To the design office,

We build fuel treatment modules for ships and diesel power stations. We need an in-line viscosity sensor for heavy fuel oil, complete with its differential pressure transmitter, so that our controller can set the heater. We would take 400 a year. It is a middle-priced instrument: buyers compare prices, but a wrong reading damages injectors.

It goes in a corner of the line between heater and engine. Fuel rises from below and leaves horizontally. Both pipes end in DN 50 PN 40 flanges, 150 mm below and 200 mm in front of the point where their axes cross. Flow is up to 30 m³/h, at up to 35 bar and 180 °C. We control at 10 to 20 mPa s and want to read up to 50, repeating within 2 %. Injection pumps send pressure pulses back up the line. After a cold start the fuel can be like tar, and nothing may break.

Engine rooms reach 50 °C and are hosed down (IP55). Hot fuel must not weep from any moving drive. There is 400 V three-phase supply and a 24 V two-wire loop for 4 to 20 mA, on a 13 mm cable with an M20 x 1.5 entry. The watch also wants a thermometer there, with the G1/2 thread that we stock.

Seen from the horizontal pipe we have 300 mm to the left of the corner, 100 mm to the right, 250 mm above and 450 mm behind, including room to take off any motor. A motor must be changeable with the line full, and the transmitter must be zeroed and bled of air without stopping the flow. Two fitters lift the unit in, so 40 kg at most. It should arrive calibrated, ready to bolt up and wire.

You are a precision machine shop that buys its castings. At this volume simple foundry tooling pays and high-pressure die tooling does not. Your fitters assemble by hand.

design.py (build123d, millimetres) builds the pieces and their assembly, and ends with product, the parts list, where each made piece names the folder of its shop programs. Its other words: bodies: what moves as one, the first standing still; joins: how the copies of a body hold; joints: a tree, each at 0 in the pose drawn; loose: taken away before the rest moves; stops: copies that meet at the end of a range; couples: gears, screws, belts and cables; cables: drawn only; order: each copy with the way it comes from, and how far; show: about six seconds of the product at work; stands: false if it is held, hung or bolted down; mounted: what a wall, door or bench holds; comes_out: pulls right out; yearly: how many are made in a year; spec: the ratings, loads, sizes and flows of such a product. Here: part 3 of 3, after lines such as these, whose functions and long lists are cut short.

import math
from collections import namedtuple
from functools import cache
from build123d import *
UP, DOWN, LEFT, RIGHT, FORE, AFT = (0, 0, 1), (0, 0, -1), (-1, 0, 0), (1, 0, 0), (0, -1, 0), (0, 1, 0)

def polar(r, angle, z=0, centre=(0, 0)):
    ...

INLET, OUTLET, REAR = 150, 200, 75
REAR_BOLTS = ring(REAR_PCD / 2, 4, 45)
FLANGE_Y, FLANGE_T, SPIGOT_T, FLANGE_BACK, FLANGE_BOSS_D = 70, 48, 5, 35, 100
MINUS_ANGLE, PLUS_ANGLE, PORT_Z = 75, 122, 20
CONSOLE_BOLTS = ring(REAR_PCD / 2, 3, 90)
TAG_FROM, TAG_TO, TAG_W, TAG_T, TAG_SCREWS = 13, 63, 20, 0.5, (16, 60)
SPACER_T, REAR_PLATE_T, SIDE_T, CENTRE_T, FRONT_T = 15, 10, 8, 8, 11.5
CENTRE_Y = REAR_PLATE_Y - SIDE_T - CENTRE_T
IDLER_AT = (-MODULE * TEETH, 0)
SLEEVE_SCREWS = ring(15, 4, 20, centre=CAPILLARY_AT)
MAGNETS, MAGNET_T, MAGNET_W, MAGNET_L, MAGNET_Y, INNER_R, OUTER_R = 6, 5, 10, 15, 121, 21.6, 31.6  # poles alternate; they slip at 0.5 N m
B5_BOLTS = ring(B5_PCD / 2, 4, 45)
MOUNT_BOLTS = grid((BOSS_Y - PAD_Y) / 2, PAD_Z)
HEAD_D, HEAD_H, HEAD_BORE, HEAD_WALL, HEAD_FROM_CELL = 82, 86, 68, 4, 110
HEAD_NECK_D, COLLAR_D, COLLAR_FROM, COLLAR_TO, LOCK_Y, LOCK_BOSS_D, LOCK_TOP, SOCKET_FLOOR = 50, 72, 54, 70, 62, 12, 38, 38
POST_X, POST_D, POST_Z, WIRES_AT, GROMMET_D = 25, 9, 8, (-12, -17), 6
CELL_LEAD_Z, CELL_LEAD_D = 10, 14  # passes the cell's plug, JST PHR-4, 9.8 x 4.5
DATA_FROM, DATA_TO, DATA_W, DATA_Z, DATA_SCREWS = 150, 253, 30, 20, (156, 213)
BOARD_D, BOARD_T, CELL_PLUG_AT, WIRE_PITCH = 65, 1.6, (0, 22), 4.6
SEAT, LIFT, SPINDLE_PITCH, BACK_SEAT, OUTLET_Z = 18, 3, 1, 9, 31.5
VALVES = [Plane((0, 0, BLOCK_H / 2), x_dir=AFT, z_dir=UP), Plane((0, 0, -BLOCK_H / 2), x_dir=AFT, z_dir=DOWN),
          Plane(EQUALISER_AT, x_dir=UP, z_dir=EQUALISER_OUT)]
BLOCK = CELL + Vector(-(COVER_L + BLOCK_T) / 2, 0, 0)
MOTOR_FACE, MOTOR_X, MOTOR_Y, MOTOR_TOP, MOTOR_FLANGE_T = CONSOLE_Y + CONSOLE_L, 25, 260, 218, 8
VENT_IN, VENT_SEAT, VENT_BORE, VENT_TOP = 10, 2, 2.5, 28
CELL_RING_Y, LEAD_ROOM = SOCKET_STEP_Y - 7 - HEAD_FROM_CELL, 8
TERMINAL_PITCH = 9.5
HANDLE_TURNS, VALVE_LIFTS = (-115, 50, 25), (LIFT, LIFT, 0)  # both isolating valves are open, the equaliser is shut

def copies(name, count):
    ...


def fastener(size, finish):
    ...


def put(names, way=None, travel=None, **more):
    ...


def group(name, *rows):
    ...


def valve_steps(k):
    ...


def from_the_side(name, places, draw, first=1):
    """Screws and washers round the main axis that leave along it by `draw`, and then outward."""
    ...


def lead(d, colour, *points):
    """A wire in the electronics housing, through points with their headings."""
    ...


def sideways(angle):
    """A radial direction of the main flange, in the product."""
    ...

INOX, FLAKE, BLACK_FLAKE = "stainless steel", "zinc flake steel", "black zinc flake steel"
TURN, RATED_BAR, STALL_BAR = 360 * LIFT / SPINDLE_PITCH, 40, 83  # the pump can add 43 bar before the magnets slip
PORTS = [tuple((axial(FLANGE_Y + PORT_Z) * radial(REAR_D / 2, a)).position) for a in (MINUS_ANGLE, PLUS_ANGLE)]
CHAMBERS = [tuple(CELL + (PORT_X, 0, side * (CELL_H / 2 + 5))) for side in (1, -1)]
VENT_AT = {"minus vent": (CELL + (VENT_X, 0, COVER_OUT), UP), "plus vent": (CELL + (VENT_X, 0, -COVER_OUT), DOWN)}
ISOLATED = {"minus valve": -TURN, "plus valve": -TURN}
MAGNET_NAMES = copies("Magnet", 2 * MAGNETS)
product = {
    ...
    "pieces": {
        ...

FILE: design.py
        "Inner set screw": {"bought": "ISO4026 M4x10"},  # the second locks the first
        "Nut set screw": {"bought": "ISO4026 M5x10"},  # jams the ring nut
        # these three kinds are set with threadlocker
        "Outer set screw": {"bought": "ISO4026 M6x10"}, "Neck screw": fastener("ISO4026 M6x20", INOX), "Handle screw": fastener("ISO4026 M5x10", INOX)},

    "bodies": {
        "frame": ["Housing-1"],
        "drive": ["Motor shaft-1", "Outer carrier-1", *copies("Outer set screw", 2), *MAGNET_NAMES[MAGNETS:]],
        "pump": ["Pump shaft-1", "Inner carrier-1", *MAGNET_NAMES[:MAGNETS], "Magnet keeper-1", *copies("M3 washer", 3), *copies("Keeper screw", 3), *copies("Inner set screw", 2),
                 *copies("Bearing inner ring", 2), "E-clip-1"],
        "arbor": ["Drive arbor-1", "Key-1", "Drive gear-1"],
        "idler": ["Idler gear-1"],
        **{name: [f"Spindle-{k}", f"Handle-{k}", f"Handle screw-{k}"] for k, name in ((1, "minus valve"), (2, "plus valve"), (3, "equaliser"))},
        **{name: [f"Vent screw-{k + 1}"] for k, name in enumerate(VENT_AT)},
        "cap": ["Flange cap-1"]},
    "joins": [
        *([m, "Outer carrier-1", "glue"] for m in MAGNET_NAMES[MAGNETS:]),  # heat-cured magnet epoxy for 200 C; it stays dry, and the slots take the torque; the keeper shuts the inner ones in
        # bearings and pins have transition fits, and shoulders, the clip or the outer plates keep them in
        *([b, "Main flange-1", "press"] for b in copies("Bearing outer ring", 2)), *([b, "Pump shaft-1", "press"] for b in copies("Bearing inner ring", 2)),
        *([pin, "Side plate-1", "press"] for pin in ("Idler pin-1", *copies("Dowel", 2))),
        ["Grommet-1", "Electronics housing-1", "press"], *([pin, "Manifold-1", "press"] for pin in copies("Stop pin", 3)),
        ["Thermometer glass-1", "Thermometer-1", "glue"],  # bought with the glass cemented into its case
        # these four are silver brazed by torch
        ["Capillary-1", "Capillary holder-1", "solder"], ["Sleeve-1", "Sleeve flange-1", "solder"], ["Sleeve plug-1", "Sleeve-1", "solder"], ["Damping loop-1", "Sleeve plug-1", "solder"],
        # a cutting ring bites the tube, and the nut turns freely behind it
        *([t, f"Union nut-{k}", "crimp"] for t, ends in (("Minus tube-1", (1, 3)), ("Plus tube-1", (2, 4))) for k in ends)],
    "joints": [
        {"name": "motor", "type": "hinge", "on": "frame", "moves": "drive", "at": [0, MOTOR_FACE, INLET], "axis": AFT},  # the pump delivers when this turns positive
        {"name": "pump", "type": "hinge", "on": "frame", "moves": "pump", "at": [0, FLANGE_Y, INLET], "axis": AFT},
        {"name": "arbor", "type": "hinge", "on": "frame", "moves": "arbor", "at": [0, CENTRE_Y + CENTRE_T / 2, INLET], "axis": AFT},
        {"name": "idler", "type": "hinge", "on": "frame", "moves": "idler", "at": [-IDLER_AT[0], CENTRE_Y + CENTRE_T / 2, INLET], "axis": AFT},
        *({"name": name, "type": "screw", "on": "frame", "moves": name, "at": tuple(BLOCK + v.origin), "axis": tuple(v.z_dir), "pitch": SPINDLE_PITCH, "range": [-TURN, 0] if lift else [0, TURN]}
          for name, v, lift in zip(("minus valve", "plus valve", "equaliser"), VALVES, VALVE_LIFTS)),
        *({"name": name, "type": "screw", "on": "frame", "moves": name, "at": tuple(at), "axis": out, "pitch": 1, "range": [0, 720], "comes_out": True} for name, (at, out) in VENT_AT.items()),
        {"name": "cap", "type": "slide", "on": "frame", "moves": "cap", "at": [0, -OUTLET, INLET], "axis": FORE, "range": [0, 60], "loose": True}],  # for transport; the soft ribs of its pegs stick in the bolt holes
    "stops": [stop for k, (name, lift) in enumerate(zip(("minus valve", "plus valve", "equaliser"), VALVE_LIFTS)) for stop in (
        {"joint": name, "at": -TURN if lift else 0, "between": [f"Spindle-{k + 1}", "Manifold-1"]}, {"joint": name, "at": 0 if lift else TURN, "between": [f"Spindle-{k + 1}", f"Bonnet-{k + 1}"]})]
    + [{"joint": name, "at": 0, "between": [f"Vent screw-{k + 1}", f"Vent seat-{k + 1}"]} for k, name in enumerate(VENT_AT)],
    "couples": [{"follows": "pump", "drive": "motor", "ratio": 1, "between": ["Inner carrier-1", "Outer carrier-1"]},  # no teeth: the magnets pull through the wall of the cap
                {"follows": "arbor", "drive": "pump", "ratio": 1, "between": ["Drive arbor-1", "Pump shaft-1"]},
                {"follows": "idler", "drive": "arbor", "ratio": -1, "between": ["Idler gear-1", "Drive gear-1"]}],
    "cables": [
        *(lead(1, colour, ((dx, SOCKET_FLOOR + LEAD_ROOM, dz), FORE), ((dx, SOCKET_FLOOR + LEAD_ROOM / 2 + dz, 6), UP), ((dx, HEAD_BORE / 2 + 1, CELL_LEAD_Z + 3 + dz), FORE), ((x, 26, 22), FORE), ((x, CELL_PLUG_AT[1], POST_Z + BOARD_T + 6), DOWN))
          for colour, x, dx, dz in (("red", -3, -0.6, -0.6), ("white", -1, -0.6, 0.6), ("green", 1, 0.6, 0.6), ("black", 3, 0.6, -0.6))),
        *(lead(1.5, colour, ((x, -3, -POST_Z - 10), FORE), *(((WIRES_AT[0] + side * off, WIRES_AT[1], z), UP) for off, z in ((0.8, -8), (0.8, 3), (WIRE_PITCH / 2, POST_Z))))
          for colour, x, side in (("red", -1.5 * TERMINAL_PITCH, -1), ("black", -0.5 * TERMINAL_PITCH, 1)))],
    "spec": {
        "volts": 24, "ip": 55,
        "grams": 37000, "mates": [["Housing-1", "PCD 125"], ["Housing-1", "G1/2"], ["Electronics housing-1", "M20x1.5"]],
        "loads": [*({"in": name, "bar": RATED_BAR} for name in ("Housing-1", "Magnet cap-1")), *({"in": name, "bar": STALL_BAR} for name in ("Manifold-1", "Plus tube-1")),
                  *({"joint": name, "newton_metres": 0.6} for name in ("motor", "pump"))],  # the most that the magnets carry, when cold
        "flows": [{"of": "fuel oil", "bar": RATED_BAR, "in": [0, 0, 10], "out": [0, 10 - OUTLET, INLET], "bore": 48},
                  *({"of": "fuel oil", "bar": RATED_BAR, "in": [0, 0, 10], "out": port} for port in PORTS),
                  *({"of": "fuel oil", "bar": RATED_BAR, "in": port, "out": chamber, "open": {name: 0}, "shut": {name: -TURN}}
                    for name, port, chamber in zip(ISOLATED, PORTS, CHAMBERS)),
                  *({"of": "fuel oil", "bar": RATED_BAR, "in": chamber, "out": tuple(at + Vector(out) * (VENT_TOP - 2)), "open": {name: 360}, "shut": {name: 0}}
                    for (name, (at, out)), chamber in zip(VENT_AT.items(), CHAMBERS)),
                  {"of": "fuel oil", "bar": RATED_BAR, "in": CHAMBERS[0], "out": CHAMBERS[1], "open": {**ISOLATED, "equaliser": TURN}, "shut": {**ISOLATED, "equaliser": 0}}]},
    "order": [
        put("Housing-1"),
        group("measuring unit",
              # the front bearing is pressed on by its inner ring and in by its outer; the rear one by both at once, with the shaft's shoulder backed up
              put("Main flange-1"), group("shaft", put("Pump shaft-1"), put(["Bearing outer ring-1", "Bearing inner ring-1"], AFT, 70)), put("@shaft", FORE, 70),
              put(["Bearing outer ring-2", "Bearing inner ring-2"], AFT, 45), put("E-clip-1", path=[[12, 0, 0], [0, 40, 0]]),
              group("inner magnet", put("Inner carrier-1"), put(MAGNET_NAMES[:MAGNETS], AFT, 20), put("Magnet keeper-1", AFT, 10),
                    put(copies("M3 washer", 3), AFT, 10), put(copies("Keeper screw", 3), AFT, 10)),
              put("@inner magnet", AFT, 20), *(put(screw, LEFT, 30) for screw in copies("Inner set screw", 2)),
              put("Cap ring-1", AFT, 45), put("Magnet cap-1", AFT, 45), put("Ring nut-1", AFT, 45), put("Nut set screw-1", AFT, 45),
              group("short pipe", put("Short pipe-1"), put("Pipe ring-1", FORE, 10), put("Pipe ring-2", AFT, 10)), put("@short pipe", FORE, 25),
              group("long pipe", put("Long pipe-1"), put("Pipe ring-3", FORE, 10), put("Pipe ring-4", AFT, 10)), put("@long pipe", FORE, 25),
              put(copies("Spacer", 4), FORE, 60), put("Rear plate-1", FORE, 45), put("Gallery ring-1", FORE, 35),
              group("pump back", put("Side plate-1"), put(["Idler pin-1", *copies("Dowel", 2)], FORE, 30)), put("@pump back", FORE, 35),
              group("arbor", put("Drive arbor-1"), put("Key-1", LEFT, 10)), put("@arbor", FORE, 45), put("Drive gear-1", FORE, 25), put("Idler gear-1", FORE, 25), put("Centre plate-1", FORE, 25), put("Side plate-2", FORE, 20),
              put("Front plate-1", FORE, 15), put(copies("M6 washer", 4), FORE, 10), put(copies("Pump bolt", 4), FORE, 75), put("Holder ring-1", FORE, 10),
              group("capillary", put("Capillary holder-1"), put("Capillary-1", FORE, 15)), put("@capillary", FORE, 20),
              group("damper", put("Sleeve flange-1"), put("Sleeve-1", FORE, 10), put("Sleeve plug-1", FORE, 10), put("Damping loop-1", FORE, 15)), put("@damper", FORE, 120),
              *from_the_side("Sleeve washer", SLEEVE_SCREWS, -8), *from_the_side("Sleeve screw", SLEEVE_SCREWS, -16),
              put("Rating plate-1", sideways((TAG_FROM + TAG_TO) / 2), 10), *(put(f"Plate screw-{k + 1}", sideways(a), 10) for k, a in enumerate(TAG_SCREWS))),

        put("Gasket-1", AFT, 15), put("@measuring unit", AFT, 220), *from_the_side("Flange washer", REAR_BOLTS, -5), *from_the_side("Flange screw", REAR_BOLTS, -52),
        group("drive unit", put(["Geared motor-1", "Motor shaft-1", "Motor plate-1"]),
              group("outer magnet", put("Outer carrier-1"), put(MAGNET_NAMES[MAGNETS:], FORE, 20)), put("@outer magnet", FORE, 40), put(copies("Outer set screw", 2), LEFT, 30),
              put("Console-1", FORE, 80), *from_the_side("M6 washer", B5_BOLTS, 3, 5), *from_the_side("Motor screw", B5_BOLTS, 20.5)),
        put("@drive unit", AFT, 50), *from_the_side("Console washer", CONSOLE_BOLTS, 12), *from_the_side("Console screw", CONSOLE_BOLTS, 42),
        group("cell", put("Process cover-2"), put("Cell ring-2", UP, 10), group("capsule", put("Measuring cell-1"), put("Neck ring-1", FORE, 15)), put("@capsule", UP, 15),
              put("Cell ring-1", UP, 10), put("Process cover-1", UP, 15), put(copies("Tie bolt", 4), DOWN, 105), put(copies("Tie nut", 4), UP, 20),
              *(put([f"Vent seat-{k}", f"Vent screw-{k}"], out, 15) for k, out in ((1, UP), (2, DOWN))), put("Mounting plate-1", RIGHT, 30),
              put(copies("Transmitter lock washer", 4), RIGHT, 30), put(copies("Transmitter screw", 4), RIGHT, 30)),
        put("Insulating plate-1", LEFT, 10), put("@cell", LEFT, 20),
        *(put(f"{name}-{k + 1}", path=[[-out, 0, 0], [0, 0, 4 * z]]) for name, out in (("Mounting washer", 4), ("Mounting screw", 27)) for k, (_, z) in enumerate(MOUNT_BOLTS)),

        group("head", put("Electronics housing-1"), put("Grommet-1", UP, 55),
              put("Board-1", UP, 45), put(["M3 washer-4", "M3 washer-5"], UP, 45), put(["Post screw-1", "Post screw-2"], UP, 45),
              put("Terminal block-1", DOWN, 45), put(["M3 washer-6", "M3 washer-7"], DOWN, 45), put(["Post screw-3", "Post screw-4"], DOWN, 45),
              put("Data plate-1", polar(1, (DATA_FROM + DATA_TO) / 2), 25), *(put(f"Plate screw-{k + 3}", polar(1, a), 10) for k, a in enumerate(DATA_SCREWS)),
              put("M3 washer-8", FORE, 10), put("Earth screw-1", FORE, 10), put("Zero guide-1", FORE, 35), put("Zero ring-1", FORE, 10), put("Zero cover-1", FORE, 10), put("Zero cover screw-1", FORE, 10),
              put("Entry ring-1", LEFT, 10), put("Cable gland-1", LEFT, 15), put("Entry ring-2", RIGHT, 10), put("Blind plug-1", RIGHT, 15)),
        put("@head", FORE, 35), put("Neck screw-1", UP, 30), put("Neck screw-2", DOWN, 30),
        put("Cover ring-1", UP, 10), put("Screw cover-1", UP, 20), put("Cover ring-2", DOWN, 10), put("Screw cover-2", DOWN, 20),
        group("manifold", put("Manifold-1"), *valve_steps(0), *valve_steps(1), *valve_steps(2), put(copies("Port ring", 2), RIGHT, 10)),
        put("@manifold", LEFT, 30), put(copies("Manifold washer", 4), LEFT, 10), put(copies("Manifold spring washer", 4), LEFT, 10), put(copies("Manifold bolt", 4), LEFT, 50),
        put(copies("Adapter", 2), LEFT, 15), put(["Elbow-3", "Elbow-4"], LEFT, 15), put("Elbow-1", sideways(MINUS_ANGLE), 15), put("Elbow-2", sideways(PLUS_ANGLE), 15),
        group("plus line", put("Plus tube-1"), put(["Union nut-2", "Union nut-4"], FORE, 22)), put("@plus line", AFT, 15),
        group("minus line", put("Minus tube-1"), put(["Union nut-1", "Union nut-3"], FORE, 22)), put("@minus line", AFT, 15),
        put("Thermometer ring-1", UP, 10), put(["Thermometer-1", "Thermometer glass-1"], UP, 60), put("Flange cap-1", FORE, 20)],
    "show": [{"move": {"cap": 60}, "seconds": 0.8}, {"move": {**ISOLATED, "equaliser": TURN}, "seconds": 1.6},
             {"move": {"minus valve": 0, "plus valve": 0, "equaliser": 0}, "seconds": 1.6}, {"move": {"motor": 720}, "seconds": 2.2, "steady": True}],
    "stands": False,
    "mounted": ["Housing-1"]}
